We have a chance to supply a big garden-tool brand with a robotic lawn mower for gardens up to 1,600 m², the kind that stays inside a buried wire and drives itself home to charge. They would take about 20,000 a year and reopen our price every year, so I want the machine without dock to cost us under 140 euros, with room to go lower. They also restyle often, and a new look mustn't mean testing the whole machine for water again.

It should run an hour and a half on a charge from a 20 V class pack, climb a 30% slope, and cut anywhere from 25 to 55 mm, set by the owner without tools. Lawns have humps and nobody wants them scalped. Keep it within 720 mm long, 500 wide and 300 high, and under 12 kg so one person can carry it. People will hose it down, so IPX5. It should slow down before it reaches a tree, notice a bump from any side, go home when it rains and be visible at dusk.

Safety is to EN 50636-2-107. There has to be a STOP that nobody can miss, and the blades must stand still within 2 seconds of STOP or of being lifted. The dock, its supply and the wire already exist. The dock gives 21 V at up to 3 A through two sprung contacts on the 45-degree flanks of a wedge-shaped head. They are 72 mm apart and 100 mm above the ground, on the mower's centre line. Pick processes and suppliers as you see fit.

## Design

## What the lawn asks for

I take 10.5 kg as the design mass.

- **Climb.** A 30% slope is 16.7°, so the pull is 10.5 × 9.81 × sin 16.7° = 30 N. Grass drag at 15% of the weight adds 15 N. On 220 mm wheels that is 45 × 0.11 / 2 = 2.5 N m each.
- **Area.** At 45 rpm the mower does 0.52 m/s. With a 218 mm cut it sweeps 0.52 × 0.218 × 3,600 = about 410 m² an hour. Charging 90 Wh at 63 W takes about as long as mowing, so a full day sweeps about 4,900 m². That leaves about threefold overlap on 1,600 m².
- **Knocks.** Both wheels at their 7 N m peak push with 2 × 7 / 0.11 = 127 N. The deck's links must take that when its guard meets a stump, and on top of it the 10.5 × 0.52² / 2 = 1.4 J of the moving mower. Whether links, brackets and their screws hold has to be worked out before release.

## Choices that shape the machine

| Question | Taken | Alternative | Why it loses |
|---|---|---|---|
| Feeling a bump | Loose shell on four rubber posts | Watching motor current | Climbing takes 45 N, so a lighter bump is lost in it |
| Guiding the deck | Two parallel links | Motor cup sliding in a sleeve | A hump under the rail, 148 mm off centre, jams a 62 mm guide: 2 × 0.3 × 148 / 62 = 1.4, above 1 |
| Setting the height | Hand knob and cam | Motor and spindle | Adds a motor, a driver and a sensor to a 140 euro machine |
| Cutting | Three swinging blades | Steel bar, 218 × 40 × 2 mm | The bar carries about 16 J into a stone; one blade carries under 1 J and folds back |
| Front support | Two casters, 292 mm apart | One in the middle | It sweeps a circle of about 140 mm where dock head, contacts and wire coils belong |

The shell also answers the restyling. Apart from the lamp and the two sonar sensors, what must stay dry sits in the chassis and deck below it, so shell, top cover, fenders and pods can change without touching the main seal.

The cutting disc lies between axle and casters. Its blade tips lie about 225 mm behind the nose and more than 190 mm ahead of the tail.

## Driving wheels

The two gearmotors lie end to end across the tub, which fits in a width of 454 mm. Each gives 3 N m rated against the 2.5 N m needed.

The motor's tang turns a 12 mm stainless axle in two 6901 bearings, 21 mm apart. Half the weight with a threefold shock is 155 N at the middle of the tread.

- Outer bearing: 155 × 68 / 21 = 500 N, against about 1.4 kN static rating.
- Circlip groove, 11.5 mm across and the section that bending stresses most: 155 × 44 / 149 mm³ = 46 MPa. Even a notch factor of 4 makes that 184 MPa, under the roughly 240 MPa that 303 withstands in rotating bending.

A steel hub spreads the torque into the plastic wheel. Tang and motor key together leave about 2.5° of play, or 4.8 mm at the tread. I accept that to keep assembly simple.

## Cutting and floating

The blade motor drives the disc directly at 2,300 rpm, so the tips run at 26 m/s. It gives 0.25 N m rated and 0.7 N m peak. A mean draw of 55 W leaves roughly 35 W for cutting, or 0.15 N m. Each blade pulls outward with 0.0027 kg × 241² × 0.091 m = 14 N. Its screw sits in a brass insert whose head lies on top of the disc, so it cannot pull through.

The links are 100 mm between pins. Swinging ±11.5° gives 20 to 60 mm of cut and only 2 mm of fore-and-aft shift. A finger on the upper link rests on the knob's ramp, so the knob sets the lowest position and a hump can lift the deck. At the 60 mm setting only 2 mm of lift remains; that is the price of a low body. The guard's rail runs 10 mm below the blades, so at every setting it can rise to 62 − 10 = 52 mm above the ground. A hump that the lowest setting clears, the highest clears too. Where one lifts the rail, 10 mm of grass is left, and the blades' screw heads, 2.8 mm below the blades, pass 7.2 mm above the rail's underside. A rail only 2 mm down would shave the hump to 2 mm and let the heads scrape it; one much deeper than 10 mm would drag at the 20 mm setting, where 20 − 10 = 10 mm is left under it.

The rail's front ends stand about 220 mm apart, and a hump that bulges more than 7 mm above the rail between them still meets the screw heads and then the blades. The comb that has to close this gap must therefore lift the deck as well; its shape has to be worked out, clear of the casters and the link cover.

The knob has nine settings, 5 mm apart. A 13 N deck loads the ramp with 13 × 100 / 47 = 28 N. Ramp, friction and detent then need about 0.5 N m, easy on a 68 mm knob.

## Keeping the hose out

Tub and lid close on a 3 mm cord in a 2.3 mm groove, squeezed by 23% under 19 screws. Moving parts get their own barriers:

- a five-fold rubber bellows between deck and tub
- lip seals on the axles
- an O-ring round the cam's tower
- caster stems that turn in blind towers, outside the sealed space

STOP, lift and bump are sensed by magnets through closed walls.

## Bumps, lifting and STOP

The shell floats about 5 mm before its ribs meet the chassis; the wheel arch starts about 10 mm ahead of the tyre. Two magnets under the shell move over Hall sensors. When the nose leaves the ground, each caster drops 5 mm and takes its magnet along. A lift by the tail alone leaves the casters loaded, so only the tilt sensor on the main board can notice it, and that must let a 30% slope pass. The blades must also stop as soon as the drive wheels lose their load; how the fixed axles can show that has to be worked out, and it will add to the cost. The STOP key covers about 60 × 82 mm. It cuts the gate supply, and that lets transistors short all three motors.

Two ultrasonic sensors look ahead, two electrodes sense rain, and a headlight shines from the nose.

## Materials and processes

At 20,000 a year moulds pay for nearly every plastic piece. Wheels, axle housings, clamps and brackets are the same left and right, and the upper and lower links are alike, which saves moulds.

| Pieces | Material | Process and what it asks |
|---|---|---|
| Shell, top cover, fenders, pods, console panel, knob, STOP key | ASA, for sun | Injection moulded; drafted walls, side cores for lamp and sensor openings |
| Tub, charging nose, link cover, motor carrier, guard | PP-GF30; cheaper than nylon and does not swell at the seal | Injection moulded; side cores for the tub's axle mounts |
| Lid | PC-ABS | Injection moulded |
| Hatch, axle and caster housings, clamps, links, brackets, blade disc | PA6-GF30, for stiffness | Injection moulded; caster bores drilled in line |
| Wheels, wheel covers; tread | ABS; TPE | Injection moulded, the wheel round its hub; tread moulded onto the wheel |
| Rollers, hub caps, bellows ring; cam | PP; acetal | Injection moulded |
| Lens, lamp housing; display window | PC | Injection moulded; die-cut |
| Ball sockets; knob cap | TPU; TPE | Injection moulded |
| Keypad, sonar sleeves; posts; bellows | Silicone; natural rubber; EPDM | Compression moulded |
| Hatch gasket, battery pad | Foam | Die-cut |
| Axles; caster stems; link pins; springs | Stainless 303; 304 | Turned and milled; bent; headed; coiled |
| Wheel hubs; disc hub | Sintered steel; aluminium 6061 | Pressed, straight-sided; turned |
| Blades; blade screws; contacts | Stainless 420; 23MnB4; phosphor bronze | Stamped and ground; headed; stamped |
| Boards | FR4 | Etched and soldered |

Motors, battery, bearings, seals, magnets, ball studs and standard screws are bought.

## Leads, assembly and service

The charging leads run along one wall of the tub, the front board's lead along the other. The blade motor's leads pass up through the bellows. Shell leads end in three sealed plugs on the lid, with slack so that a hand can reach them.

Casters, posts, gearmotors and axles go into the tub first, then the deck from below and the cam. Boards and lid follow, then knob, charging nose, guard and disc. Shell, wheels and battery come last. The shell pulls off its ball studs, the pack comes out behind four screws, and a wheel comes off with its hub cap and one nut.

## Check against the brief

| Target | Verdict |
|---|---|
| 720 × 500 × 300 mm, 12 kg | Met: 640 × 454 × 263 mm, 10.5 kg |
| Cut 25 to 55 mm without tools | Met: 20 to 60 mm |
| Humps not scalped | Missed where a hump bulges up between the rail's front ends, until a comb lifts the deck there; where one lifts the rail, 10 mm of grass is left, to be tested |
| 30% slope | Torque met, 3 against 2.5 N m; grip on wet grass to be tested |
| 1.5 h on a 20 V pack | Not shown: 90 / 55 = 1.6 h at mean draw is only 9% over, and the drive home, ageing and the charging diode's voltage drop eat into that; to be tested, as heavy grass shortens it, and a shortfall calls for a larger pack |
| 1,600 m² | To be tested |
| Dock contacts | Met: plates centred 72 mm apart, reaching from 93 to 114 mm above ground |
| IPX5 | To be tested, after a leak test on every chassis |
| A STOP nobody can miss | Met: a red key of 60 × 82 mm on top |
| Blades still in 2 s | About 1 s estimated after STOP or a lifted nose, to be tested; missed when only the tail is lifted |
| EN 50636-2-107 | Missed as long as a lifted tail leaves the blades turning and the front of the guard stands open to the foot probe; a comb there must let grass in and keep the probe out, and its gaps have to be tested for both; the rest to be tested |
| Slowing for trees, bumps from any side, rain, dusk | Provided; to be tested |
| Restyling without a new water test | Met for the chassis only if it passes IPX5 with the shell off, which is how it has to be tested; a new lamp or sensor pod needs its own |
| 20,000 a year | Moulding met: even at two minutes a shot, one mould makes 20,000 shells in about 670 hours; assembly has to be timed |
| 140 euros | Not costed; the hand knob, PP tub and shared left and right pieces serve it, but parts, moulds and assembly must be added up before release |

## Open points

The model that follows does not yet have these:

- Sensing a lifted tail: holds up the release.
- Comb on the guard: holds up the release.

design.py (build123d, millimetres) builds the pieces and their assembly, and ends with product, the parts list, where each made piece names the folder of its shop programs. Its other words: bodies: what moves as one, the first standing still; joins: how the copies of a body hold; joints: a tree, each at 0 in the pose drawn; stops: copies that meet at the end of a range; loops: pins that close a linkage; couples: gears, screws, belts and cables; followers: pushed along until they touch; rolls: how it runs on the floor; springs: their two ends; cables: drawn only; order: each copy with the way it comes from, and how far; show: about six seconds of the product at work; along: threaded on before the wire is fixed; limbs: a latch, tab or flap that bends as part of its piece; yearly: how many are made in a year; spec: the ratings, loads, sizes and flows of such a product; turn: leaves its place by turning; drives: what moves each axis. Part 1 of 4:

FILE: design.py
"""Robotic lawn mower for 1,600 m2: sealed chassis, floating three-blade deck and a bumper shell on rubber posts.

The origin lies on the floor under the rear axle. The nose points to -x, the mower's left is -y.
"""

import math
from functools import cache
from itertools import accumulate

from build123d import *


# ---- Moulding and screws
WALL = 3
THIN_WALL = 2.4
RIB = 2
DRAFT = 1.5
FINE_DRAFT = 0.6
BOSS_D, PILOT_D, CLEAR_D = 9, 3.2, 4.5  # for 3.9 mm thread-forming screws
SMALL_BOSS_D, SMALL_PILOT_D, SMALL_CLEAR_D = 6.5, 2.3, 3.3  # for 2.9 mm thread-forming screws
SIDES = (-1, 1)

# ---- Shell
SKIRT_Z, TAIL_Z, SHELL_WALL = 52, 96, 3.3
DECK_X0, DECK_STEP, DECK_CROWN = -480, 40, 26  # the crown is the drop at 200 from the middle
DECK_Z = (134, 166, 191, 208, 221, 229, 235, 239, 241, 243, 245, 246, 247, 246, 243, 238, 231, 222)
DECK_DISH, DISH_HALF = (0,) * 11 + (2, 5, 7, 7, 5, 2, 0), 140  # the tail is dished between the cover's arms
SEAM_GAP = 0.4
# One row for each place round the shell, from nose to tail: foot, ledge (low, high), shoulder (low, high), seam
SHELL_ROWS = (
    ((-471, 0), (-470, 0, 68), (-467, 0, 80), (-454, 0, 130), (-449, 0, 150), (-440, 0)),
    ((-464, 46), (-463, 45, 68), (-460, 44, 80), (-448, 40, 136), (-444, 38, 153), (-437, 36)),
    ((-451, 79), (-450, 78, 69), (-447, 77, 80), (-436, 71, 145), (-433, 70, 161), (-426, 68)),
    ((-437, 104), (-435, 104, 72), (-433, 103, 80), (-423, 95, 151), (-419, 92, 167), (-410, 82)),
    ((-429, 131), (-427, 130, 73), (-420, 125, 81), (-410, 117, 154), (-405, 112, 169), (-398, 89)),
    ((-419, 154), (-417, 153, 74), (-407, 145, 82), (-397, 137, 156), (-391, 131, 171), (-385, 97)),
    ((-396, 183), (-394, 182, 73), (-385, 170, 82), (-377, 163, 159), (-371, 155, 174), (-366, 108)),
    ((-361, 214), (-360, 213, 73), (-355, 200, 81), (-348, 192, 162), (-344, 181, 179), (-342, 119)),
    ((-330, 226), (-330, 224, 76), (-328, 213, 82), (-322, 205, 164), (-320, 191, 184), (-320, 129)),
    ((-290, 227), (-290, 223, 83), (-290, 216, 88), (-286, 209, 167), (-285, 194, 191), (-281, 145)),
    ((-235, 227), (-235, 221, 96), (-235, 216, 100), (-235, 210, 170), (-240, 192, 202), (-240, 160)),
    ((-182, 226), (-182, 218, 108), (-182, 214, 112), (-183, 208, 174), (-198, 187, 212), (-202, 170)),
    ((-151, 217), (-153, 210, 111), (-154, 206, 115), (-158, 200, 175), (-177, 183, 214), (-180, 173)),
    ((-131, 184), (-133, 182, 110), (-134, 180, 114), (-139, 178, 172), (-160, 176, 214), (-162, 175)),
    ((-87, 180), (-87, 177, 135), (-87, 175, 139), (-87, 173, 190), (-87, 172, 216), (-87, 171)),
    ((0, 165), (0, 162, 174), (0, 160.5, 178), (0, 159, 210), (0, 158.5, 221), (0, 158)),
    ((62, 154), (62, 151, 177), (62, 149.5, 181), (62, 148.6, 212), (62, 148.3, 221), (62, 148)),
    ((103, 148), (102, 145, 177), (101, 143.5, 181), (100.5, 142.6, 212), (100.3, 142.3, 219), (100, 142)),
    ((135, 131), (131, 128, 177), (130, 127, 181), (128.6, 126.3, 212), (128.3, 126, 217), (128, 125.7)),
    ((153, 100), (148, 98, 178), (146, 97.5, 182), (144.5, 97, 213), (144, 97, 219), (143, 97)),
    ((159, 81), (153, 79, 206), (151.5, 79, 209), (151, 79, 215), (150.5, 79, 221), (148, 79)),
    ((166, 42), (160, 42, 206), (158.5, 42, 209), (158, 42, 216), (157.5, 42, 223), (153, 42)),
    ((168, 0), (162, 0, 206), (160.5, 0, 209), (160, 0, 216), (159.5, 0, 224), (155, 0)),
)
SHELL_CREASES = (3, 5, 13, 19, 20)
ARCH = ((-122.5, 30), (-121, 112), (-115, 150), (-97, 184), (-70, 209), (-40, 224), (42, 224), (45, 186), (86, 178), (102, 158), (113, 122), (119, 92), (119, 30))
MOUTH_X, MOUTH_Z, MOUTH_HALF = -436, 84, (63, 72)  # the way in for the dock's charging head
WINDOW_PLAN = ((-297, 59, 52), (-170, 67, 400), (31, 59, 14))
WINDOW_LIP_Z = 216
WING_LEVELS = (
    (TAIL_Z - 6, ((124, 60), (124, 196.5), (137, 199), (154, 181), (171, 94), (163, 60))),
    (106, ((124.4, 60), (124.4, 196), (137, 198), (153, 180), (170, 94), (162, 60))),
    (114, ((124.7, 60), (124.7, 195), (135, 195), (147, 177), (164, 90), (156, 60))),
    (122, ((125, 60), (125, 185), (133, 185), (138, 171), (151, 96), (145, 60))),
)
WING_RIBS_Y, WING_FOOT_Z = (148, 158, 168, 178), 81
HEEL_LEVELS = (
    (SKIRT_Z - 6, ((-185, 221), (-109, 227), (-109, 198), (-150, 180))),
    (79, ((-185, 217), (-125, 223.5), (-124, 196), (-150, 182))),
    (92, ((-175, 200), (-150, 202), (-138, 192), (-152, 184))),
)
# The tail has a sunk panel (z, half width), and in it fields for the rating plate and four warnings
TAIL_PANEL = ((100, 56, 2), (119, 56, 3), (125, 62, 3), (125, 96, 3), (196, 72, 3))
LABEL_FIELDS = ((158, 182, -73, 73), *((128, 150, y + 1, y + 39) for y in range(-80, 80, 40)))

# ---- Top cover
NOSE_Z, COVER_WALL = 122, 2.6
# One row for each place from the nose to an arm's tip: foot, band, ridge, window rim, window band, window foot; crown; blend
COVER_ROWS = (
    ((-467, 0), (-465, 0, 150), (-453, 0, 171), (-313, 0, 230), (-302, 0, 228), (-300, 0), 6, 9),
    ((-464, 33), (-462, 32, 152), (-449, 26, 172), (-310, 24, 231), (-300, 19, 229), (-298, 18), 5, 9),
    ((-453, 56), (-450, 54, 161), (-436, 46, 179), (-301, 45, 232), (-293, 37, 230), (-291, 36), 4, 7),
    ((-427, 71), (-424, 68, 183), (-410, 63, 194), (-286, 62, 234), (-280, 52, 232), (-279, 50), 2, 3),
    ((-385, 97), (-384, 94, 203), (-366, 85, 213), (-266, 71, 237), (-264, 61, 234), (-263, 59), 1, 2),
    ((-320, 129), (-320, 126, 222), (-298, 110, 232), (-238, 76, 241), (-238, 66, 238), (-238, 64), 1, 2),
    ((-240, 160), (-240, 157, 231), (-229, 135, 245), (-200, 78, 245), (-200, 69, 241), (-200, 67), 0.5, 2),
    ((-162, 175.5), (-162, 173, 233), (-158, 150, 254), (-150, 79, 248), (-150, 70, 245), (-150, 68), 0, 2),
    ((-87, 171.5), (-87, 169, 237), (-85, 153, 260), (-82, 79, 252), (-82, 70, 248), (-82, 68), -0.5, 2),
    ((0, 158.5), (0, 156.5, 243), (0, 139, 262), (0, 76, 255), (0, 66, 251), (0, 64), -1, 2),
    ((62, 148.5), (62, 146.5, 243), (60, 124, 263), (58, 73, 255), (60, 62, 251), (60, 60), -1, 2),
    ((100, 142.5), (99, 140.5, 242), (92, 116, 263), (86, 79, 255), (90, 67, 249), (91, 65), -1, 2),
    ((127, 126.5), (125, 125, 241), (107, 112, 263), (102, 90, 255), (116, 84, 244), (118, 82), 0, 2),
    ((140, 108), (138, 107.5, 241), (114, 109, 263), (110, 99, 258), (131, 97, 242), (133, 95.5), 0, 2),
)
COVER_SCREWS = ((-395, 48), (-300, 95), (-175, 135), (-110, 100), (66, 88))
COVER_BOSS_L = 12  # the least length of a boss under the cover's skin
FENDER_SCREWS = ((-42, 142, 172), (24, 132, 160))  # place, and the y at which the tab joins its fender
LAMP_Z, LAMP_W, LAMP_H = 137, 92, 16
LAMP_BOARD_X, LAMP_SCREW_Y, LAMP_SEAM_X, LAMP_RIM, LAMP_WALL, LAMP_HOLE = -452, 22, -448, 2.2, 2, 8
LAMP_BULGE, LAMP_BACK_X = (-28, 28, LAMP_Z - 8.5, LAMP_Z + 8.5, 4), -434

# ---- Fenders: inner foot, inner top, crown, outer top, outer band, outer foot
FENDER_ROWS = (
    ((-93, 176.5, 175), (-91, 177.5, 209), (-87, 178, 219), (-87, 183, 218), (-90, 186, 208), (-92, 187, 175)),
    ((-70, 172, 175), (-69, 173.5, 230), (-67, 180, 237), (-67, 193, 237), (-69, 202, 229), (-70, 204, 175)),
    ((-42, 166.5, 175), (-42, 168, 242), (-41, 177, 246), (-41, 197, 246), (-42, 207, 238), (-42, 209, 175)),
    ((-10, 160.5, 175), (-10, 162, 245), (-10, 173, 250), (-10, 197, 250), (-10, 207, 242), (-10, 209, 175)),
    ((24, 155, 175), (24, 156.5, 247), (22, 168, 252), (22, 196, 251), (24, 207, 243), (24, 209, 175)),
    ((53, 150.5, 175), (51, 152, 245), (39, 165, 250), (39, 188, 249), (47, 195, 242), (49, 197, 175)),
)
FENDER_EDGE = ((-100, 184), (-69, 213), (-42, 227), (0, 231), (60, 234))
TAB_W, TAB_T, TAB_Z = 14, 2.6, 237.5

# ---- Sensor pods
POD_PLAN = ((-355, 130, 3), (-355, 167, 3), (-316, 175, 6), (-294, 166, 6), (-291, 148, 4))
POD_TOP, POD_LEAN = 217, (-0.07, 0.14, 1)
POD_SCREWS, POD_SEAT_Z = ((-324, 161), (-307, 157)), 191
POD_LEAD, POD_LEAD_D, SLEEVE_HOLE = (-341, 146), 18, 12  # the lead's plug passes both holes
SONAR_Y, SONAR_Z, SONAR_D = 148.5, 200.5, 14

# ---- Shell mounts and bump sensing
POSTS = ((-378, 112, 48, 115), (90, 128, -35, 137))  # place, heading of the oval seat, seat height
POST_D, POST_H, POST_FOOT, POST_TOP, POST_PITCH = 18.6, 42, 4, 29, 28
POST_BALL_D, STUD_SHANK = 13, (8, 10)  # ball stud DIN 71803 B 13
SOCKET_TOP = POST_BALL_D / 2 + 0.1
BUMP_X, BUMP_Z, BUMP_OFFSET, BUMP_MAGNET = (-345, 100), 176.5, 6, (15, 5)
SHELL_FLOAT, FRONT_BUFFERS_Y, BUFFER_Z, BUFFER_INSET = 5, (76, 86), 165, 3.3  # at BUFFER_Z the lid's wall stands so far inside the tub's
BUFFERS = ((-302, 166, 90, SHELL_FLOAT), (115, 82.5, 40, 4), (134, 30, 0, SHELL_FLOAT))  # on the tub's wall, with the way out and the gap

# ---- Drive wheels
WHEEL_R, TYRE_R, RIM_R, TYRE_W = 110, 100, 98.4, 62
WHEEL_Y = 162  # inner face
LUGS, LUG_BASE, LUG_TIP = 24, 6.6, 1.8
SPOKES, SPOKE_PHASE = 5, 14
COVER_R, COVER_RIM, COVER_FACE, COVER_SCREW_R, COVER_SEAT = 94, 57.3, 63, 70, 41
WIDE_POCKET = ((21, 8, 3), (55, 20.5, 25), (83, 14, 2))
NARROW_POCKET = ((30, 3.5, 2), (70, 12.5, 20), (82, 19, 2))
HUB_CAP_D, HUB_HOLE_D = 31, 26
HUB_START, HUB_END, RIM_TOP, TYRE_KEYS = 2, 28, 59.5, 6
HUB_HEX, HUB_LIP, HUB_LIP_D, HUB_PLAY = 19, 2, 17, 0.12

# ---- Casters
CASTER_X, CASTER_Y, CASTER_TRAIL, CASTER_HEADING = -308, 146, 26, 245
ROLLER_R, ROLLER_W, ROLLER_HUB, ROLLER_BAND = 42.5, 58, 24, 16
STEM_D, STEM_BEND, STEM_SIDE, STEM_RUN_Z, STEM_TOP = 8, 12, 38, 92, 146
STEM_THREAD = 9
CASTER_DROP, COLLAR_Z, COLLAR_D, COLLAR_H = 5, 104, 16, 8
BUSH_D, BUSH_L, BUSH_FLANGE = 10, 9, 1
CASTER_PLATE, CASTER_SCREWS = (-12, 24, -12, 24, 5), ((17, 0), (0, 17))
CASTER_TOWER_D, CASTER_TOWER_Z = 17, 155  # the blind tower's bore and roof

# ---- Wheel drives; their y is measured from the middle of the mower
MOTOR_D, MOTOR_L, MOTOR_FACE, MOTOR_KEY_Y = 42, 92, 106, 82
SADDLES_Y, CLAMP_X, CLAMP_Z = (28, 62, 97), 31, 112
AXLE_D, AXLE_FLATS, AXLE_Y, AXLE_HEAD_D, AXLE_END, TANG, TANG_DEPTH = 12, 9, 109, 17.5, 203, 5, 10.5
AXLE_SHOULDER, TANG_PLAY, END_PLAY = (15.5, 1.5), 0.1, 0.2  # the shoulder touches the inner ring only
AXLE_RELIEF_D, MOTOR_KEY, KEY_PLAY = 11.9, 8, 0.2  # only the two bearing seats are k5
BEARINGS_Y, BEARING_D, BEARING_W, SHAFT_SEAL_Y = (122, 143), 24, 6, 151  # two 6901 and a lip seal
CIRCLIP = (11.5, 15.6, 1)  # DIN 471 for a 12 mm shaft: groove, outside, thickness
HOUSING_Y, HOUSING_TUBE_D = 137, 30
HOUSING_PLAN = ((-25, 33, 8), (22, 33, 20), (62, 15, 6))  # down from the axle, half width, radius
HOUSING_SCREWS = ((-17, 24), (13, 24))

# ---- Chassis
FLOOR_Z, FLANGE_Z, TUB_TOP, FLANGE_W = 92, 135.6, 140, 8
TUB_PLAN = ((-402, 70, 10), (-372, 70, 14), (-336, 108, 14), (-328, 166, 16), (-284, 166, 18), (-246, 124, 30), (44, 124, 10), (56, 106, 12), (96, 105, 14), (134, 60, 12))
LID_LUGS = ((-402, 42, 180), (-333, 130, 172), (-306, 166, 90), (-268, 148.5, 42), (-220, 124, 90), (-135, 124, 90), (-48, 124, 90), (39, 124, 90), (120, 76.5, 40))  # on the wall, with the way out
LUG_OUT = 11.5
CORD_D, CORD_OUT, GROOVE_W, GROOVE_DEPTH = 3, 2.5, 3.8, 2.3
KEEL, KEEL_Z = (-398, -334, -66, 66, 8), 70
SUMP, SUMP_Z = (14, 92, -101, 101, 5), 66
TROUGH_R = 26
GRIP, GRIP_Z = (98, 129, -52, 52, 5), 120
BAY, BAY_Z = (31, 77, -60, 60, 4), 130
WELL, WELL_Z = (-257, -84, -77, 77, 6), 156
DOME, DOME_Z = (-227, -92, -43, 43, 14), 178
POCKET, POCKET_Z = (-312, -240, 45, 77, 4), 138
CASTER_WELL_R, CASTER_WELL_Z = 50, 116
SEAT_PLAN, SEAT_DRAINS, SEAT_DRAIN_D = (-27, 27, -14.5, 14.5, 13), ((-13, 9), (13, 9)), 5
EAR_X, EAR_SKIRT_Z = -410, 128
EAR_PLANS = (
    ((EAR_X, 56, 2), (EAR_X, 94, 3), (-394, 114, 8), (-372, 134, 8), (-338, 140, 2), (-338, 108, 2), (-372, 72, 2), (-404, 72, 1), (-404, 56, 1)),
    ((-296, 170, 1), (-290, 173.5, 2), (-252, 168, 20), (-205, 148, 10), (-196, 128, 1), (-246, 128, 1), (-282, 168, 1)),
    ((46, 124, 2), (72, 142, 8), (108, 122, 8), (112, 90, 2), (96, 107, 2), (58, 108, 2)),
)
WEB_RIBS = (((-286, 168), (-260, 157)), ((-260, 157), (-243, 131)))
GRIP_STUD, GRIP_RIBS = (103, 61), ((94, 72), (94, 55), (124, 58))
FLOOR_RIBS_X = (-225, -185, -145, -105)
HARNESS_Y, HARNESS_CLIPS_X = 101, (-205, -125, -62)
KEEL_LEAD, GROMMET_HOLE, GROMMET_LEADS, LEAD_D, VENT = (-352, 0), 10, 1.9, 2.4, (70, -70)
LID_SOCKETS, PLUG_LEAD = {"left sonar": (-358, -52), "right sonar": (-358, 52), "lamp": (-358, 27)}, (18, 10.5)
SEALED, LUG_L, LUG_T = 0.8, 9.5, 0.5  # a 1 mm rubber washer as squeezed; ring terminals
BATTERY, BATTERY_LEAD = (42, 116, 70), (60, -30)

# ---- Underside covers
HATCH, HATCH_Z, HATCH_TRAY_Z = (15, 89, -96, 96, 4), 61, 54
GASKET, GASKET_HOLE, GASKET_T, PAD, PAD_T = (59, 133, 9), (47, 121, 4), 3, (10, 104, 4), 4  # length, width, corner
HATCH_SCREWS = ((21, 76), (82, 73))
HATCH_FINS_Y, HATCH_SIDE_FIN_Y = (11, 34, 56), 84
NOSE_TRAY, NOSE_TRAY_Z = ((-411, 27, 3), (-399, 40, 5), (-340, 40, 18)), 60
NOSE_SCREWS = ((-354, 22), (-388, 46))
FUNNEL, FUNNEL_Z, FUNNEL_TOP = ((-409, 27), (-436, 53)), 86, 116
FUNNEL_WALL = (-6.6, -3.6, -15, 15, 0.6)  # from the contact's screw
CONTACT_W, CONTACT_H, CONTACT_T, CONTACT_FOOT, CONTACT_BEND = 14, 24, 0.6, (7, 5), 2.3
SKID_PLAN = ((-332, 45, 3), (-324, 48, 2), (-324, 86, 4), (-292, 94, 20), (-266, 112, 10), (-259, 120, 1), (-259, 77, 1), (-312, 77, 4), (-312, 45, 4), (-259, 45, 1))
SKID_TRAY, SKID_Z = (-329, -271, -42, 42, 9), 72
SKID_SCREWS = ((-264, 35), (-276, 92))
HOOD, HOOD_Z, HOOD_SLOT = (-292.5, -260, 43, 79, 2), 73, (-283, 5.5)

# ---- Deck, drawn at 40 mm cutting height
DISC_X, CUT_Z, CUT_RANGE, DECK_FLOAT = -136, 40, 20, 2
DISC_R, DISC_Z, DISC_CENTRE_Z, BLADES, BLADE_R, HUB_SCREW_R = 95, 42.5, 48, 3, 84, 12.5
BLADE_L, BLADE_W, BLADE_T, BLADE_HOLE_AT, BLADE_BEVEL = 36, 19, 0.6, 11, 2.2
BLADE_SCREW_L, BLADE_SCREW_HEAD, BLADE_SCREW_SOCKET = 6, (9.5, 3.8), (3, 2)
SHOULDER_D, SHOULDER_L, BLADE_PAD_Z = 6, 1, 41
INSERT_HOLE, INSERT_L, INSERT_HEAD = 5.6, 8.2, (7.1, 0.8)  # headed M4 heat-set insert, 6.3 over its knurl
HUB_D, HUB_FLANGE, HUB_NECK_D, HUB_H, HUB_PILOT_D, HUB_PILOT, SET_SCREW_Z = 34, 7, 18, 15, 14, 4, 11
SPINDLE_D, SPINDLE_FLAT, CUTTER_D, CUTTER_L, CUTTER_SCREW_R = 8, 3.5, 60, 50, 19
SPINDLE_SHOULDER_D, SPINDLE_L, SPINDLE_THREAD, END_SCREW = 10, 15.5, 8, (5, 10, 11.2)  # ISO 10642 M5 x 10 and its head
GUARD_PLAN, GUARD_FRONT, GUARD_Z, RAIL_Z, RAIL_W = ((-130, 74, 16), (-84, 148, 30), (147, 148, 120)), -112, 58, 30, 13
GUARD_SCREWS = ((-30, 42), (34, 40))
CARRIER_Z, CUP_TOP, CUP_D, CUFF = 68, 133, 67, 7
FOLDS, FOLD_OUT, FOLD_IN, CUFF_T, TIE_W = 5, 6, 3, 2, 4.8  # crests and roots from the cuff; the folds open to 93 mm, and 61 are needed at the lowest cut
CUFF_HOLE, CUFF_LIP, CUFF_SQUEEZE = 70.4, 1.4, 0.4
MOTOR_RING = (50, 1.5)  # O-ring under the blade motor: bore, cord
CARRIER_PLAN = ((-36, 26, 6), (-52, 47, 4), (-52, 70.5, 3), (-26, 70.5, 4), (43, 47, 10))
PIVOT_X, LINK_L, LINK_Y, LINK_W, LINKS_Z = -276, 100, 61, 8, (88, 122)
LINK_PIN_D, LINK_PIN_L, LINK_PIN_GRIP, LINK_PIN_GROOVE, FORK_GAP, FORK_HALF = 6, 23, 18.4, (5, 0.75), 8.6, 9
BRACKET_SCREW, BRACKET_PEG = (-23, 7), (6, 5)  # the peg: its x and its hole
CROSSBAR, FINGER_D, FINGER_END = (36, 40, 7), 6, 50.5

# ---- Cutting height: nine steps of 5 mm
KNOB_X, KNOB_R, KNOB_TOP, LOBES, LOBE_R, VALLEY_R = -206, 34, 234, 6, 29, 23
KNOB_CROWN, KNOB_CAP_D, KNOB_CAP_T, KNOB_BORE = 3, 18, 1.5, 9
STEPS, STEP_ANGLE = 9, 36
KNOB_SWING = STEPS // 2 * STEP_ANGLE
CAM_Z, CAM_FLANGE, CAM_R, STALK_D, STALK_TOP, STALK_FLAT = 103.5, 4, (21.6, 25), 23.6, 219, 9.8
TOWER_RING, TOWER_STEP, TOWER_TOP = (28, 2), 200, 205  # O-ring between the knob's tower and the lid, and its shoulder
CAM_RING, CAM_RING_Z = (22.6, 27, 1.1), TOWER_TOP + 0.4  # snap ring: groove, outside, thickness
DETENT_R, DETENT_D, DETENT_DEPTH, DETENT_FLANK, DETENT_SEAT, STOP_PEG_R, STOP_PEG_D = 30.5, 6, 1.2, 30, 194, 17, 3.9

# ---- Lid and console
LID_Z, CONSOLE_Z, CONSOLE_PLAN = 174, 210, ((-284, 52, 48), (24, 52, 10))
HUMP, HUMP_Z = (-74, 38, -92, 92, 10), 188  # room for the leads over the main board's power plugs
PANEL, PANEL_H, MAT, MAT_GAP = (-146, -57.5, -48, 48, 8), 4, (-141, -71, -46, 46, 5), 0.8
PANEL_SCREWS, LCD = ((-133, 39), (-82, 39)), (-118, -92, -25, 25, 2)
PANE, PANE_T = (32, 56, 5), 1
BEAD_W, BEAD_H = 1.1, 0.25
LIP_W, LIP_H, LIP_LEAD, LIP_GAP, LIP_ROOM, LCD_COLLAR = 2, 1.8, 0.6, 1.6, 2.6, 1.5  # the keypad's lips, and the width and depth of the gaps that squeeze them
KEYS_X, KEYS_Y, KEY_SIZE, KEY_WEB = -81, (-27, -9, 9, 27), (9, 11), 1.8
STOP_LEVELS = ((215, (-56, 4, -41, 41, 7)), (227, (-55, 3, -39, 39, 7)), (245, (-39, -10, -25, 25, 5)))
STOP_FIELDS, STOP_FIELD_DEPTH = (((-53, 29, 1), (-39.5, 18, 1), (-12, 18, 1)), ((-7.5, 19, 1), (1.5, 27, 1))), 0.9  # dished top, and a recess in the rear face
STOP_PIVOT, STOP_SWING, STOP_SPRING_X, STOP_MAGNET = (-62, 207.3), 4, -24, (-30, 18)
STOP_MAGNET_Z, STOP_WELL_Z = 206.5, 203.4
STOP_NOSE, STOP_CUP = 3, (14, 6)  # the tongue ahead of the stubs; the spring's cup, across and deep
STOP_REST, STOP_REST_LAP = (16, 5), 2  # the rest's length at its foot and its top, and how far it reaches up the cup
DETENT_SPRING, STOP_SPRING = (5.6, 0.7), (10, 0.8)  # outside, wire
RAIN = (14, 8)

# ---- Boards
BOARD_T = 1.6
MAIN_BOARD, MAIN_HOLES, MAIN_Z = (-77, 48, -72, 72, 3), ((-65, 57), (41, 57)), 143
DISPLAY_BOARD, DISPLAY_HOLES, DISPLAY_TOP = (-140, -18, -45, 45, 3), ((-26, 39),), 199
LOOP_BOARD, LOOP_HOLES, LOOP_Z = (-393, -349, -60, 60, 3), ((-379, 32), (-354, 36)), 96
HALL_BOARD, HALL_HOLES, HALL_Z = (-7, 37, -8, 8, 2), (9, 20), 161
LAMP_BOARD = (-36, 36, -8, 8, 2)
MAIN_PLUGS = {"battery": (35, 32), "charge": (-47, -58), "left drive": (-16, -57), "right drive": (-16, 57), "blade": (-63, 0), "front": (15, 59), "display": (41, 0), "tail": (41, -30), "rain": (20, -59)}
BRIDGES, ENCODER_PLUG = {"left drive": 0, "right drive": 180, "blade": -90}, -16  # their headings, and how far beside the phases the Hall encoder plugs in
LOOP_PLUGS = {"main": (-370, 0), "left lift": (-370, -44), "right lift": (-370, 44), "bump": (-388, -16), "left sonar": (-370, -20), "right sonar": (-370, 20), "lamp": (-388, 16)}
DISPLAY_PLUG, HALL_PLUG_X = (-30, 0), 30
PLUG_H, POWER_PLUG_H, PACK_PLUG = 8, 16.5, (58, 4.2)  # mated: JST PH, JST VH, and the end (x) and axis of the lying XT60


# ================================================================ Features


def both(half):
    """A whole outline from the corners of its +y half."""
    return [*half, *((x, -y, *rest) for x, y, *rest in reversed(half) if y)]


def pairs(spots):
    """Each spot and its twin on the other side."""
    return [(x, side * y, *rest) for x, y, *rest in spots for side in SIDES]


def on_both_sides(plan):
    """An outline and its twin on the other side."""
    return [[(x, side * y, r) for x, y, r in plan] for side in SIDES]


def middle(plan):
    return (plan[0] + plan[1]) / 2, (plan[2] + plan[3]) / 2


def oblong(x0, x1, y0, y1, r=0):
    return [(x0, y0, r), (x1, y0, r), (x1, y1, r), (x0, y1, r)]


def octagon(x0, x1, y0, y1, cut):
    corners = (x0 + cut, y0), (x1 - cut, y0), (x1, y0 + cut), (x1, y1 - cut), (x1 - cut, y1), (x0 + cut, y1), (x0, y1 - cut), (x0, y0 + cut)
    return [(x, y, 1) for x, y in corners]


def polar(r, angle, x=0, y=0):
    return x + r * math.cos(math.radians(angle)), y + r * math.sin(math.radians(angle))


def slope(height, draft):
    return abs(height) * math.tan(math.radians(draft))


def outline(corners, z=0, grow=0):
    """A closed wire through corners (x, y, radius), grown outward all round."""
    spots = [Vector(c[0], c[1], z) for c in corners]
    hand = math.copysign(1, sum(a.cross(b).Z for a, b in zip(spots, spots[1:] + spots[:1])))
    turns = []
    for k, spot in enumerate(spots):
        a, b = (spot - spots[k - 1]).normalized(), (spots[(k + 1) % len(spots)] - spot).normalized()
        spot += (a + b).cross(Vector(0, 0, hand)) * (grow / (1 + a.dot(b)))
        r = corners[k][2] if len(corners[k]) > 2 else 0
        if not r:
            turns.append((spot,))
            continue
        r, half = max(r + grow * math.copysign(1, hand * a.cross(b).Z), 0.4), math.acos(a.dot(b)) / 2
        turns.append((spot - a * r * math.tan(half), spot + (b - a).normalized() * r * (1 / math.cos(half) - 1), spot + b * r * math.tan(half)))
    edges = []
    for turn, after in zip(turns, turns[1:] + turns[:1]):
        edges += [Edge.make_three_point_arc(*turn)] if len(turn) > 1 else []
        edges.append(Edge.make_line(turn[-1], after[0]))
    return Wire(edges)


def stack(corners, *levels):
    """A solid of one outline through levels (z, grow)."""
    return Solid.make_loft([outline(corners, z, grow) for z, grow in levels], ruled=True)


def drafted(corners, z0, z1, grow=0, draft=DRAFT):
    """An extrusion from z0 that narrows toward z1."""
    return stack(corners, (z0, grow), (z1, grow - slope(z1 - z0, draft)))


def wall_along(corners, grow, *levels):
    """A wall along an outline that is grown outward, through levels (z, width)."""
    outer, inner = (stack(corners, *((z, grow + side * width / 2) for z, width in levels)) for side in (1, -1))
    return outer - inner


def across(profile, half):
    """A side profile (x, z) drawn right across the mower."""
    return Solid.extrude(Face(Wire.make_polygon([(x, -half, z) for x, z in profile])), (0, 2 * half, 0))


def cone(x, y, z0, z1, d0, d1):
    base = Plane((x, y, z0), x_dir=(1, 0, 0), z_dir=(0, 0, z1 - z0))
    return Solid.make_cylinder(d0 / 2, abs(z1 - z0), base) if d0 == d1 else Solid.make_cone(d0 / 2, d1 / 2, abs(z1 - z0), base)


def pin(x, y, z0, z1, d):
    return cone(x, y, z0, z1, d, d)


def boss(x, y, root, tip, d=BOSS_D, draft=FINE_DRAFT):
    """A drafted post, or the pocket that one leaves, d across at its tip."""
    return cone(x, y, root, tip, d + 2 * slope(tip - root, draft), d)


def pilot(x, y, mouth, floor, d=PILOT_D):
    """The drafted hole of a thread-forming screw."""
    return cone(x, y, mouth, floor, d + 0.06, d + 0.06 - 2 * slope(floor - mouth, FINE_DRAFT))


def rib(a, b, root, tip, thick=RIB):
    """A drafted rib from a to b, thick at its tip."""
    side = (Vector(*b) - Vector(*a)).normalized().cross(Vector(0, 0, thick / 2))
    corners = [(p.X, p.Y) for p in (Vector(*a) + side, Vector(*b) + side, Vector(*b) - side, Vector(*a) - side)]
    return drafted(corners, root, tip, slope(tip - root, FINE_DRAFT), FINE_DRAFT)


def turned(*profile):
    """A solid of revolution about z from its corners (r, z)."""
    return Solid.revolve(Face(Wire.make_polygon([(r, 0, z) for r, z in profile])), 360, Axis.Z)


def ring_of(shape, count, start=0):
    return [Rot(0, 0, start + k * 360 / count) * shape for k in range(count)]


def flipped(point):
    return Vector(point.X, -point.Y, point.Z)


def inset(rows, wall, before, after):
    """The rows of a skin moved in by the wall. before, after: the rows that lie beyond the first and the last."""
    moved = []
    for back, row, ahead in zip([before, *rows], rows, [*rows[1:], after]):
        moved.append([])
        for k, spot in enumerate(row):
            ups = [b - a for a, b in zip(row[max(k - 1, 0):], row[max(k - 1, 0) + 1:k + 2])]
            normals = [n.normalized() for way in (spot - back[k], ahead[k] - spot) for up in ups if (n := way.cross(up)).length > 0.1 * way.length * up.length]
            shift = Vector()
            for _ in range(12):
                shift += sum((n * (wall - n.dot(shift)) for n in normals), Vector()) / len(normals)
            moved[-1].append(spot + shift)
    return moved


def strips(rows, blends=None, crown=None):
    """The faces of a skin. Like points of the rows are joined to rails, each pair of rails spans a facet, and creases are blended.
    blends: for each row, how far each crease is rounded; crown: for each row, how far the third facet bulges."""
    knots = [0, *accumulate(sum((q - p).length for p, q in zip(a, b)) ** 0.8 for a, b in zip(rows, rows[1:]))]
    blends = blends or [[0] * len(row) for row in rows]

    def span(*rails):
        wires = [Wire([Edge.make_spline(spots, parameters=[k / knots[-1] for k in knots])]) for spots in rails]
        return Shell.make_loft(wires, ruled=len(rails) == 2).face()

    def toward(k, other):
        return [row[k] + (row[other] - row[k]).normalized() * min(blend[k], *(0.4 * (row[j] - row[k]).length for j in (k - 1, other, (k + 1) % len(row)) if j != k)) if blend[k] else row[k] for row, blend in zip(rows, blends)]

    faces = []
    for k in range(len(rows[0]) - 1):
        low, high = toward(k, k + 1), toward(k + 1, k)
        middle = [[(a + b) / 2 + Vector(0, 0, rise) for a, b, rise in zip(low, high, crown)]] if crown and k == 2 else []
        faces.append(span(low, *middle, high))
        if blends[0][k + 1]:
            beyond = toward(k + 1, k + 2)
            bend = [(a + row[k + 1] * 2 + b) / 4 for a, row, b in zip(high, rows, beyond)]
            faces += [span(high, bend, beyond)] if crown else [span(high, bend), span(bend, beyond)]
    return faces


def sewn(faces):
    return Solid(Shell(faces)).fix()


def arm(rows, blends=None, crown=None):
    """A solid through rows of six points, shut underneath and at both ends."""
    faces = strips([[*row, row[0]] for row in rows], blends and [(0, b, b, b, b / 2, 0, 0) for b in blends], crown)
    caps = []
    for row in (rows[0], rows[-1]):
        middle = sum(row, Vector()) / len(row)
        ends = [min(face.edges(), key=lambda edge: (edge @ 0 - middle).length + (edge @ 1 - middle).length) for face in faces[:-1]]
        caps += [Shell.make_loft([Wire([a]), Wire([b])], ruled=True).face() for a, b in zip(ends[: len(ends) // 2], reversed(ends))]
    return sewn(faces + caps)


def arm_room(rows, wall, crown=None):
    """The room inside such a solid; it runs on below its foot."""
    moved = inset(rows, wall, rows[0][::-1], rows[-1][::-1])
    return arm([[row[0] + (row[0] - row[1]).normalized() * 2, *row[1:-1], row[-1] + (row[-1] - row[-2]).normalized() * 2] for row in moved], crown=crown)


# ================================================================ Skin


def deck_row(k, y):
    return DECK_Z[k] - DECK_CROWN * (y / 200) ** 2 - DECK_DISH[k] * max(1 - (y / DISH_HALF) ** 2, 0) ** 2


def deck_z(x, y):
    """Height of the shell's crowned deck, on which the top cover stands."""
    k, part = divmod((x - DECK_X0) / DECK_STEP, 1)
    return deck_row(int(k), y) * (1 - part) + deck_row(int(k) + 1, y) * part


@cache
def under_deck(lift=0):
    """All that lies below the deck, raised by lift."""
    rows = [[Vector(DECK_X0 + k * DECK_STEP, y, deck_row(k, y) + lift) for y in range(-280, 281, 56)] for k in range(len(DECK_Z))]
    return Solid.extrude(Shell.make_loft([Wire([Edge.make_spline(row, parameters=[spot.Y for spot in row])]) for row in rows]).face(), (0, 0, -300))


@cache
def shell_wall(wall=0):
    """The shell's side wall as a solid, running on above the deck; with wall, the room inside it."""
    half = [[Vector(*foot, SKIRT_Z - 6), *map(Vector, middle), Vector(x, y, deck_z(x, y) - 2), Vector(x - (x + 150) * 0.012, y * 0.988, 270)] for foot, *middle, (x, y) in SHELL_ROWS]
    rows = half + [[flipped(p) for p in row] for row in half[-2:0:-1]]
    if wall:
        rows = [[Vector(row[0].X, row[0].Y, SKIRT_Z - 7), *row[1:-1], Vector(row[-1].X, row[-1].Y, 269)] for row in inset(rows, wall, rows[-1], rows[0])]
    creases = [*SHELL_CREASES, *(len(rows) - k for k in reversed(SHELL_CREASES)), len(rows) + SHELL_CREASES[0]]
    runs = [(rows + rows)[a : b + 1] for a, b in zip(creases, creases[1:])]
    walls = [face for run in runs for face in strips(run)]
    edges = ShapeList(edge for face in walls for edge in face.edges()).filter_by(lambda edge: abs((edge @ 0).Z - (edge @ 1).Z) < 1e-4)
    return sewn(walls + [Face(Wire(edges.filter_by(lambda edge: abs((edge @ 0.5).Z - spot.Z) < 1e-3))) for spot in (rows[0][0], rows[0][-1])])


def blister(levels, side, wall=0):
    """A faceted swelling of the shell through outlines at several heights; with wall, the room inside it."""
    last = len(levels) - 1
    drop = lambda k: -wall * (1 if k == last else 0.4 if k else 0.3)
    return Solid.make_loft([outline([(x, side * y) for x, y in plan], z + drop(k), -wall) for k, (z, plan) in enumerate(levels)], ruled=True)


def under_shell(lift=0):
    """All that lies below the shell's rim: the skirt's edge, the wheel arches and the tail's edge."""
    ground = ((-560, 20), (-560, SKIRT_Z), (116, SKIRT_Z), (117, TAIL_Z), (260, TAIL_Z), (260, 20))
    return Pos(0, 0, lift) * (across(ground, 320) + across(ARCH, 195))


def mouth():
    """The notch in the nose, open ahead and above."""
    (low, high), top = MOUTH_HALF, 190
    return stack(both([(-520, low), (MOUTH_X - 2, low), (MOUTH_X + 4, low - 15)]), (MOUTH_Z, 0), (top, high - low))


def shell_window(grow=0):
    return stack(both(WINDOW_PLAN), (WINDOW_LIP_Z - (0 if grow else 3), grow - 1.5), (262, grow + 0.5))


@cache
def shell_body():
    """The shell's whole outside as one solid."""
    return (shell_wall() & under_deck()).fuse(*(blister(levels, side) for levels in (WING_LEVELS, HEEL_LEVELS) for side in SIDES))


def cover_rows():
    half = [[Vector(*foot, NOSE_Z - 6 if foot[0] < MOUTH_X + 15 else deck_z(*foot) - 22), *map(Vector, middle), Vector(*inner, deck_z(*inner) - 22)] for foot, *middle, inner, _, _ in COVER_ROWS]
    return [[flipped(p) for p in row] for row in half[:0:-1]] + half


def whole(values):
    return [*values[:0:-1], *values]


@cache
def cover_body(wall=0):
    """The top cover as a solid that runs on below the deck; with wall, the room inside it."""
    crown = whole([row[6] for row in COVER_ROWS])
    return arm_room(cover_rows(), wall, crown) if wall else arm(cover_rows(), whole([row[7] for row in COVER_ROWS]), crown)


@cache
def under_cover(lift=0):
    """All that lies below the cover's rim: the deck, and the level edge of the nose."""
    nose = across(((-500, NOSE_Z + lift), (MOUTH_X - 3, NOSE_Z + lift), (MOUTH_X, 185), (-500, 185)), 300)
    return under_deck(SEAM_GAP + lift) - nose


def fender_body(wall=0):
    rows = [[Vector(p) for p in row] for row in reversed(FENDER_ROWS)]
    return arm_room(rows, wall) if wall else arm(rows, [2] * len(rows))


def under_fender():
    edge = Edge.make_spline([(x, 100, z) for x, z in FENDER_EDGE])
    return Solid.extrude(Face(Wire([edge, *Wire.make_polygon([edge @ 1, (90, 100, 235), (90, 100, 150), (-120, 100, 150), (-120, 100, 175), edge @ 0], close=False).edges()])), (0, 150, 0))


def pod_body(wall=0):
    """A pod as a solid that runs on down into the shell; its top leans outward and forward."""
    with BuildPart() as pod:
        add(stack(POD_PLAN, (165 - wall, 1.6 - wall), (235, -0.6 - wall)))
        split(bisect_by=Plane((*POD_PLAN[0][:2], POD_TOP - wall), z_dir=POD_LEAN), keep=Keep.BOTTOM)
        if wall < 1:
            chamfer(pod.faces().sort_by(Axis.Z)[-1].edges(), 1.4)
    return pod.part


# ================================================================ Shell and its fittings


def cover_seat(x, y):
    """Floor of the cup in the deck that takes one of the cover's bosses; it is sunk deeper where the cover lies low."""
    in_deck = round(min(deck_z(*polar(7, a, x, y)) for a in range(0, 360, 45))) - 1
    return min(in_deck, math.floor(ceiling(cover_body(COVER_WALL), x, y)) - COVER_BOSS_L)


def post_places():
    return [Pos(x, side * y, seat) * Rot(0, 0, side * heading) for x, y, heading, seat in POSTS for side in SIDES]


def post_screws(height):
    """The two screws of each shell mount, at a height above its seat."""
    return [tuple((place * Pos(end * POST_PITCH / 2, 0, height)).position) for place in post_places() for end in SIDES]


def on_tail(plan, grow=0, x=175):
    """An outline (z, y) as a side core draws it out of the tail wall."""
    return Plane.YZ * drafted([(y, z, r) for z, y, r in plan], x, 135, 0.6 + grow)


def tail_fields():
    sunk = [(both(TAIL_PANEL), 0.6), *((oblong(*field, 2), 1.1) for field in LABEL_FIELDS)]
    return [on_tail(plan) - Pos(-depth, 0, 0) * shell_wall() for plan, depth in sunk]


def buffer_ribs():
    """They end the shell's float before it reaches the tyres: ahead on the tub's ears, at the sides and the tail on the lid's wall."""
    ahead = [rib((EAR_X - SHELL_FLOAT - 0.15, side * y), (-450, side * y), 260, EAR_SKIRT_Z + 2) for y in FRONT_BUFFERS_Y for side in SIDES]
    ends = [[polar(out, side * heading, x, side * y) for out in (gap - BUFFER_INSET, 45)] for x, y, heading, gap in BUFFERS for side in SIDES]
    return ahead + [rib(a, b, 260, BUFFER_Z) for a, b in ends]


def make_shell():
    cups = pairs([*((x, y, cover_seat(x, y), BOSS_D, CLEAR_D) for x, y in COVER_SCREWS), *((x, y, POD_SEAT_Z, SMALL_BOSS_D + 1, SMALL_CLEAR_D) for x, y in POD_SCREWS)])
    sockets, pads = post_screws(POST_H + SOCKET_TOP), pairs(FENDER_SCREWS)
    wing, (magnet_d, magnet_h) = WING_LEVELS[0][1][0][0], BUMP_MAGNET
    with BuildPart() as room:
        add(shell_wall(SHELL_WALL) & under_deck(-SHELL_WALL))
        add([blister(levels, side, WALL) for levels in (WING_LEVELS, HEEL_LEVELS) for side in SIDES])
        # What hangs from the deck: window lip, screw cups, bosses for the sockets, tubes for the bump magnets
        hanging = [shell_window(THIN_WALL), *(boss(x, y, 260, z - WALL, d + 4.6) for x, y, z, d, _ in cups)]
        hanging += [boss(x, y, 260, z, BOSS_D - 1) for x, y, z in sockets] + [boss(x, 0, 260, BUMP_Z, magnet_d + 3) - boss(x, 0, BUMP_Z, 260, magnet_d - 2.6) for x in BUMP_X]
        hanging += [rib((wing, side * y), (wing + 45, side * y), 125, TAIL_Z + 1, 1.4) for y in WING_RIBS_Y for side in SIDES] + buffer_ribs()
        # A rib between each socket's bosses bears on the ball
        add(hanging + [rib(a[:2], b[:2], 260, a[2], 1.4) for a, b in zip(sockets[::2], sockets[1::2])], mode=Mode.SUBTRACT)
    with BuildPart() as shell:
        add(shell_body())
        add([boss(x, y, TAB_Z - 9, TAB_Z, 13) for x, y, _ in pads])
        add(room.part, mode=Mode.SUBTRACT)
        panel, *fields = tail_fields()
        add([under_shell(), mouth(), shell_window(), panel], mode=Mode.SUBTRACT)
        add(fields, mode=Mode.SUBTRACT)
        # Toe boards, with the wings' ribs running on down their backs
        toes = [rib((wing + 1.6, side * 143), (wing + 1.6, side * 186), TAIL_Z, WING_FOOT_Z) for side in SIDES]
        add(toes + [rib((wing + 1.6, side * y), (wing + 7, side * y), TAIL_Z + 1, WING_FOOT_Z + 2, 1) for y in WING_RIBS_Y for side in SIDES])
        holes = [h for x, y, z, d, hole in cups for h in (boss(x, y, 262, z, d), pin(x, y, z - WALL, z, hole))]
        holes += [h for x, y, _ in pads for h in (pin(x, y, TAB_Z - WALL, TAB_Z, CLEAR_D), boss(x, y, TAB_Z - 12, TAB_Z - WALL, 8.2))]
        # The tall bosses at the tail are cored from above as well, under the top cover
        holes += [pilot(x, y, z, z + 13 if x > 0 else shell_roof(x, y) - 0.5) for x, y, z in sockets] + [boss(x, y, 245, z + 15.5, 4.2) for x, y, z in sockets if x > 0]
        holes += [pin(x, 0, BUMP_Z, BUMP_Z + magnet_h, magnet_d + 0.1) for x in BUMP_X]
        add(holes + [pin(x, y, 180, 215, POD_LEAD_D) for x, y in pairs([POD_LEAD])], mode=Mode.SUBTRACT)
    return shell.part


def ceiling(room, x, y):
    """Height of a room's roof over a spot."""
    return max(point.Z for point, _ in room.find_intersection_points(Axis((x, y, 100), (0, 0, 1))))


def shell_roof(x, y):
    return min(ceiling(shell_wall(SHELL_WALL), x, y), deck_z(x, y) - SHELL_WALL)


def lamp_outline():
    return oblong(-LAMP_W / 2, LAMP_W / 2, LAMP_Z - LAMP_H / 2, LAMP_Z + LAMP_H / 2, 6)


def lamp_window(grow=0, draft=0.8):
    return Plane.YZ * drafted(lamp_outline(), -475, -446, grow, draft)


def fender_tabs(grow=0):
    """The tabs by which a fender is caught between deck and cover."""
    return [drafted(oblong(x - TAB_W / 2, x + TAB_W / 2, y - TAB_W / 2, end, 1), TAB_Z - 14 * bool(grow), TAB_Z + TAB_T + grow, 2 * grow) for x, y, end in FENDER_SCREWS]


def under_tabs():
    return [drafted(oblong(x - TAB_W / 2, x + TAB_W / 2, y - TAB_W / 2, end + 1, 1), TAB_Z, 200, 0, -DRAFT) for x, y, end in FENDER_SCREWS]


def make_top_cover():
    feet = [*((x, y, cover_seat(x, y)) for x, y in COVER_SCREWS), *((x, y, TAB_Z + TAB_T) for x, y, _ in FENDER_SCREWS)]
    room = cover_body(COVER_WALL)
    with BuildPart() as cover:
        add(cover_body())
        add([room, under_cover(), lamp_window()], mode=Mode.SUBTRACT)
        # The right half takes its notches and bosses, and is mirrored
        split(bisect_by=Plane.XZ, keep=Keep.BOTTOM)
        add(fender_tabs(0.4), mode=Mode.SUBTRACT)
        add([boss(x, y, 270, z, BOSS_D - 1) & cover_body(COVER_WALL / 2) for x, y, z in feet])
        add([pilot(x, y, z, min(z + 22, ceiling(room, x, y) - 0.8)) for x, y, z in feet], mode=Mode.SUBTRACT)
        mirror(about=Plane.XZ)
    return cover.part

def make_headlight_lens():
    """A rim runs back from its flange to the seam with the housing."""
    room = cover_body(COVER_WALL)
    with BuildPart() as lens:
        add([cover_body() & lamp_window(-0.75, -0.8), Pos(0.2, 0, 0) * room & lamp_window(LAMP_RIM, -0.8)])
        add(Pos(1.6, 0, 0) * room & lamp_window(LAMP_RIM - LAMP_WALL, -0.8), mode=Mode.SUBTRACT)
        split(bisect_by=Plane.YZ.offset(LAMP_SEAM_X), keep=Keep.BOTTOM)
        add([Plane.YZ * boss(side * LAMP_SCREW_Y, LAMP_Z, -462, LAMP_BOARD_X, SMALL_BOSS_D) for side in SIDES])
        add([Plane.YZ * pilot(side * LAMP_SCREW_Y, LAMP_Z, LAMP_BOARD_X, -461, SMALL_PILOT_D) for side in SIDES], mode=Mode.SUBTRACT)
    return lens.part


def make_headlight_housing():
    """Its tongue finds the lens's rim, to which it is welded all round; the bulge covers the board's plug."""
    seam, rim = LAMP_SEAM_X, LAMP_RIM + 0.4
    with BuildPart() as housing:
        add([Plane.YZ * drafted(lamp_outline(), seam, seam + LAMP_WALL, rim), Plane.YZ * drafted(oblong(*LAMP_BULGE), seam + 1, LAMP_BACK_X, 0.6)])
        add(Plane.YZ * (drafted(lamp_outline(), seam, seam - 1.2, rim - LAMP_WALL - 0.1) - drafted(lamp_outline(), seam - 1.2, seam, rim - LAMP_WALL - 1.3)))
        add([Plane.YZ * drafted(oblong(*LAMP_BULGE), seam, LAMP_BACK_X - LAMP_WALL, 0.6 - LAMP_WALL), Plane.YZ * pin(0, LAMP_Z, seam, LAMP_BACK_X, LAMP_HOLE)], mode=Mode.SUBTRACT)
    return housing.part


@cache
def make_right_fender():
    with BuildPart() as fender:
        add(fender_body())
        add(fender_tabs())
        add([fender_body(THIN_WALL), under_fender(), *under_tabs(), *(pin(x, y, TAB_Z, TAB_Z + TAB_T, CLEAR_D) for x, y, _ in FENDER_SCREWS)], mode=Mode.SUBTRACT)
        # A web under each tab stands on the deck's edge, and runs on up into the fender
        for (x, y, end), tab in zip(FENDER_SCREWS, under_tabs()):
            add((rib((x, y + 7.4), (x, end + 14), 256, TAB_Z - 9, 1.6) & (fender_body(THIN_WALL / 2) + Pos(0, 0, 1) * tab)) - under_deck(0.3))
    return fender.part


def make_left_fender():
    return mirror(make_right_fender(), Plane.XZ)


@cache
def make_right_pod():
    x0, room = POD_PLAN[0][0], pod_body(THIN_WALL)
    with BuildPart() as pod:
        add(pod_body())
        add([room, Pos(0, 0, SEAM_GAP) * shell_wall()], mode=Mode.SUBTRACT)
        add(Plane.YZ * pin(SONAR_Y, SONAR_Z, x0 - 3, x0 + 5, SONAR_D + 2.8), mode=Mode.SUBTRACT)
        # The seam that sets off the sensor's face
        add(stack(oblong(x0 + 9, x0 + 9.8, 120, 180), (170, 0), (225, 0.6)) - pod_body(0.5), mode=Mode.SUBTRACT)
        add([boss(x, y, ceiling(room, x, y) + 1.2, POD_SEAT_Z, SMALL_BOSS_D) for x, y in POD_SCREWS])
        add([pilot(x, y, POD_SEAT_Z, ceiling(room, x, y) - 0.5, SMALL_PILOT_D) for x, y in POD_SCREWS], mode=Mode.SUBTRACT)
    return pod.part


def make_left_pod():
    return mirror(make_right_pod(), Plane.XZ)


def make_sonar_sleeve():
    """Its flange lies on the pod's face at z = 0."""
    r = SONAR_D / 2
    with BuildPart() as sleeve:
        with BuildSketch(Plane.XZ):
            barb = (r + 1.6, -3.6), (r + 2, -3.6), (r + 1.5, -5.2)
            Polygon((r - 0.2, 1.2), (r + 2.4, 1.2), (r + 2.6, 0), (r + 1.6, 0), *barb, (r + 1.4, -9.2), (SLEEVE_HOLE / 2, -9.2), (SLEEVE_HOLE / 2, -7.8), (r - 0.2, -7.8), align=None)
        revolve(axis=Axis.Z)
    return sleeve.part


def make_shell_post():
    """Moulded round the shank of its ball stud."""
    end = POST_PITCH / 2 + 6.5
    with BuildPart() as post:
        with BuildSketch():
            add(Face(outline(both([(-end, 5.5, 2), (0, 12, 14), (end, 5.5, 2)]))))
            with Locations((POST_PITCH / 2 + 4, 0), (-POST_PITCH / 2 - 4, 0)):
                SlotCenterToCenter(8, 5.5, mode=Mode.SUBTRACT)
        extrude(amount=POST_FOOT)
        add(cone(0, 0, POST_FOOT, POST_TOP, POST_D, POST_D - 0.6))
        add(pin(0, 0, POST_TOP, POST_TOP - STUD_SHANK[1], STUD_SHANK[0]), mode=Mode.SUBTRACT)
    return post.part


def make_post_socket():
    """Its origin is the centre of the stud's ball, which pops in past its lip."""
    r, end = POST_BALL_D / 2 + 0.1, POST_PITCH / 2 + 5
    with BuildPart() as socket:
        add(drafted(both([(-end, 4.5, 4), (0, 12, 12), (end, 4.5, 4)]), SOCKET_TOP, SOCKET_TOP - WALL))
        add(boss(0, 0, SOCKET_TOP - WALL, -6, 2 * r + 5))
        add(turned((0, SOCKET_TOP), (r + 0.2, SOCKET_TOP), (r, -1), (r - 0.9, -3.3), (r - 0.9, -3.9), (r + 0.4, -6), (0, -6)), mode=Mode.SUBTRACT)
        with Locations((POST_PITCH / 2, 0, SOCKET_TOP), (-POST_PITCH / 2, 0, SOCKET_TOP)):
            Hole(CLEAR_D / 2, WALL)
    return socket.part


# ================================================================ Wheels and casters; a wheel's z points outward from its inner face


def tyre_keys():
    return ring_of(drafted(oblong(RIM_R - 2, RIM_R + 1, -2, 2), 0, TYRE_W / 3 - 2, 0, FINE_DRAFT), TYRE_KEYS)


def rim_line():
    """The outside of the rim (r, z), onto which the tread is moulded."""
    return (TYRE_R - 0.2, -2), (TYRE_R - 0.3, 0), (RIM_R, 0), (RIM_R - slope(RIM_TOP, FINE_DRAFT), RIM_TOP)


def hub_blank():
    return Solid.extrude(Face(outline([(*polar(HUB_HEX / math.sqrt(3), a), 1) for a in range(30, 360, 60)], HUB_START)), (0, 0, HUB_END - HUB_START))


def make_wheel_hub():
    """The wheel's nut clamps it against the ends of the axle's flats, so that the drive has no play here."""
    with BuildPart() as hub:
        add(hub_blank())
        with BuildSketch(Plane.XY.offset(HUB_START)):
            Circle((AXLE_RELIEF_D + HUB_PLAY) / 2)
            Rectangle(AXLE_FLATS + HUB_PLAY, 2 * AXLE_D, mode=Mode.INTERSECT)
        extrude(amount=HUB_END - HUB_START, mode=Mode.SUBTRACT)
    return hub.part


def make_wheel():
    """Moulded round its steel hub, with a lip over each end."""
    web, inner, lean = HUB_START + WALL, RIM_R - 4, slope(RIM_TOP, FINE_DRAFT)
    neck, lip = HUB_HEX / 2 + 3.4, HUB_LIP_D / 2
    with BuildPart() as wheel:
        with BuildSketch(Plane.XZ):
            drum = (inner, HUB_START), (inner + 0.4, -2), *rim_line(), (inner + lean, RIM_TOP), (inner, web)
            inner_lip = (lip, HUB_START), (lip + 0.2, HUB_START - HUB_LIP), (neck, HUB_START - HUB_LIP), (neck + 0.4, HUB_START)
            Polygon(*inner_lip, *drum, (neck + 0.3, web), (neck, HUB_END + HUB_LIP), (lip + 0.2, HUB_END + HUB_LIP), (lip, HUB_END), align=None)
        revolve(axis=Axis.Z)
        add(tyre_keys())
        add(ring_of(rib((neck - 1, 0), (RIM_R - 2.4, 0), web, HUB_END - 2, 1.7), 2 * SPOKES, -SPOKE_PHASE))
        # Sunk tubes take the cover's screws from the inner side
        add(ring_of(boss(COVER_SCREW_R, 0, web, COVER_SEAT, 13), SPOKES, -SPOKE_PHASE))
        add(ring_of(boss(COVER_SCREW_R, 0, HUB_START, COVER_SEAT - WALL, 8.2) + pin(COVER_SCREW_R, 0, web, COVER_SEAT, CLEAR_D), SPOKES, -SPOKE_PHASE), mode=Mode.SUBTRACT)
        add(hub_blank(), mode=Mode.SUBTRACT)
    return wheel.part


def make_tyre():
    row, pitch = TYRE_W / 3, 360 / LUGS
    with BuildPart() as tyre:
        add(turned((RIM_R, 0), (TYRE_R, 0), (TYRE_R, TYRE_W), (COVER_R + 1.3, TYRE_W), (COVER_R + 1.3, RIM_TOP), rim_line()[-1]))
        # Three rows of lugs, the middle one half a pitch on
        for k in range(3):
            with BuildSketch(Plane.XY.offset(k * row)):
                with PolarLocations(0, LUGS, start_angle=k % 2 * pitch / 2):
                    Polygon((TYRE_R - 1, -LUG_BASE / 2 - 0.2), (WHEEL_R, -LUG_TIP / 2), (WHEEL_R, LUG_TIP / 2), (TYRE_R - 1, LUG_BASE / 2 + 0.2), align=None)
            extrude(amount=row)
        # Low ribs tie each middle lug to its neighbours
        for k in (1, 2):
            with BuildSketch(Plane.XY.offset(k * row - 1.5)):
                with PolarLocations(TYRE_R + 1.5, LUGS, start_angle=pitch / 4):
                    Rectangle(5, 13)
            extrude(amount=3)
        add(tyre_keys(), mode=Mode.SUBTRACT)
    return tyre.part


def make_wheel_cover():
    depth, back = 4, COVER_FACE - THIN_WALL
    pockets = [(both(WIDE_POCKET), 0), (both(NARROW_POCKET), 180 / SPOKES)]
    with BuildPart() as cover:
        with BuildSketch(Plane.XZ):
            with BuildLine():
                Polyline((HUB_HOLE_D / 2, back), (COVER_R - 5, back), (COVER_R - 3, COVER_RIM), (COVER_R, COVER_RIM), (COVER_R - 0.1, COVER_FACE - 1))
                Line((COVER_R - 0.1, COVER_FACE - 1), (COVER_R - 1.5, COVER_FACE - 1))
                ThreePointArc((COVER_R - 1.5, COVER_FACE - 1), (COVER_R - 4.5, COVER_FACE + 1.2), (COVER_R - 7, COVER_FACE))
                Polyline((COVER_R - 7, COVER_FACE), (HUB_HOLE_D / 2, COVER_FACE), (HUB_HOLE_D / 2, back))
            make_face()
        revolve(axis=Axis.Z)
        # Five wide and five narrow pockets leave the spokes; the wall follows them
        add([bump for plan, start in pockets for bump in ring_of(stack(plan, (back + 0.5, 0.9), (back - depth, -0.6)), SPOKES, start)])
        add([dip for plan, start in pockets for dip in ring_of(stack(plan, (COVER_FACE + 0.3, 0), (COVER_FACE - depth, -2.6)), SPOKES, start)], mode=Mode.SUBTRACT)
        add(ring_of(boss(COVER_SCREW_R, 0, back - depth + 0.5, COVER_SEAT, BOSS_D - 1), SPOKES))
        add(ring_of(pilot(COVER_SCREW_R, 0, COVER_SEAT, back - depth), SPOKES), mode=Mode.SUBTRACT)
    return cover.part


def make_hub_cap():
    """It lies on the wheel cover at z = 0, and its bead snaps in behind."""
    r = HUB_HOLE_D / 2 - 0.05
    with BuildPart() as cap:
        with BuildSketch(Plane.XZ):
            bead = (r, 0), (r, -THIN_WALL - 0.15), (r + 0.5, -THIN_WALL - 0.15), (r + 0.5, -THIN_WALL - 0.7), (r - 0.5, -7), (r - 1.5, -7), (r - 1.6, 0)
            Polygon((0, 1.8), (HUB_CAP_D / 2 - 1.2, 1.8), (HUB_CAP_D / 2, 0), *bead, (0, 0), align=None)
        revolve(axis=Axis.Z)
    return cap.part


def stem_corners():
    """The caster stem's way from its top to the end of its axle; the roller trails toward +x."""
    return (0, 0, STEM_TOP), (0, 0, STEM_RUN_Z), (0, -STEM_SIDE, STEM_RUN_Z), (CASTER_TRAIL, -STEM_SIDE, ROLLER_R), (CASTER_TRAIL, ROLLER_HUB + 0.3, ROLLER_R)


def make_caster_stem():
    corners = stem_corners()
    with BuildPart() as stem:
        with BuildLine() as path:
            FilletPolyline(*corners, radius=STEM_BEND)
        with BuildSketch(Plane.XY.offset(STEM_TOP)):
            Circle(STEM_D / 2)
        sweep(path=path.line)
        with Locations(Plane.XY.offset(STEM_TOP), Plane(corners[-1], z_dir=(0, 1, 0))):
            CounterBoreHole(1.65, 2, STEM_THREAD, STEM_THREAD + 3)  # M4
    return stem.part


def caster_places():
    """The caster housings, each turned so that its screws lie inboard and behind."""
    return [Pos(CASTER_X, side * CASTER_Y) * Rot(0, 0, -90 * (side > 0)) for side in SIDES]
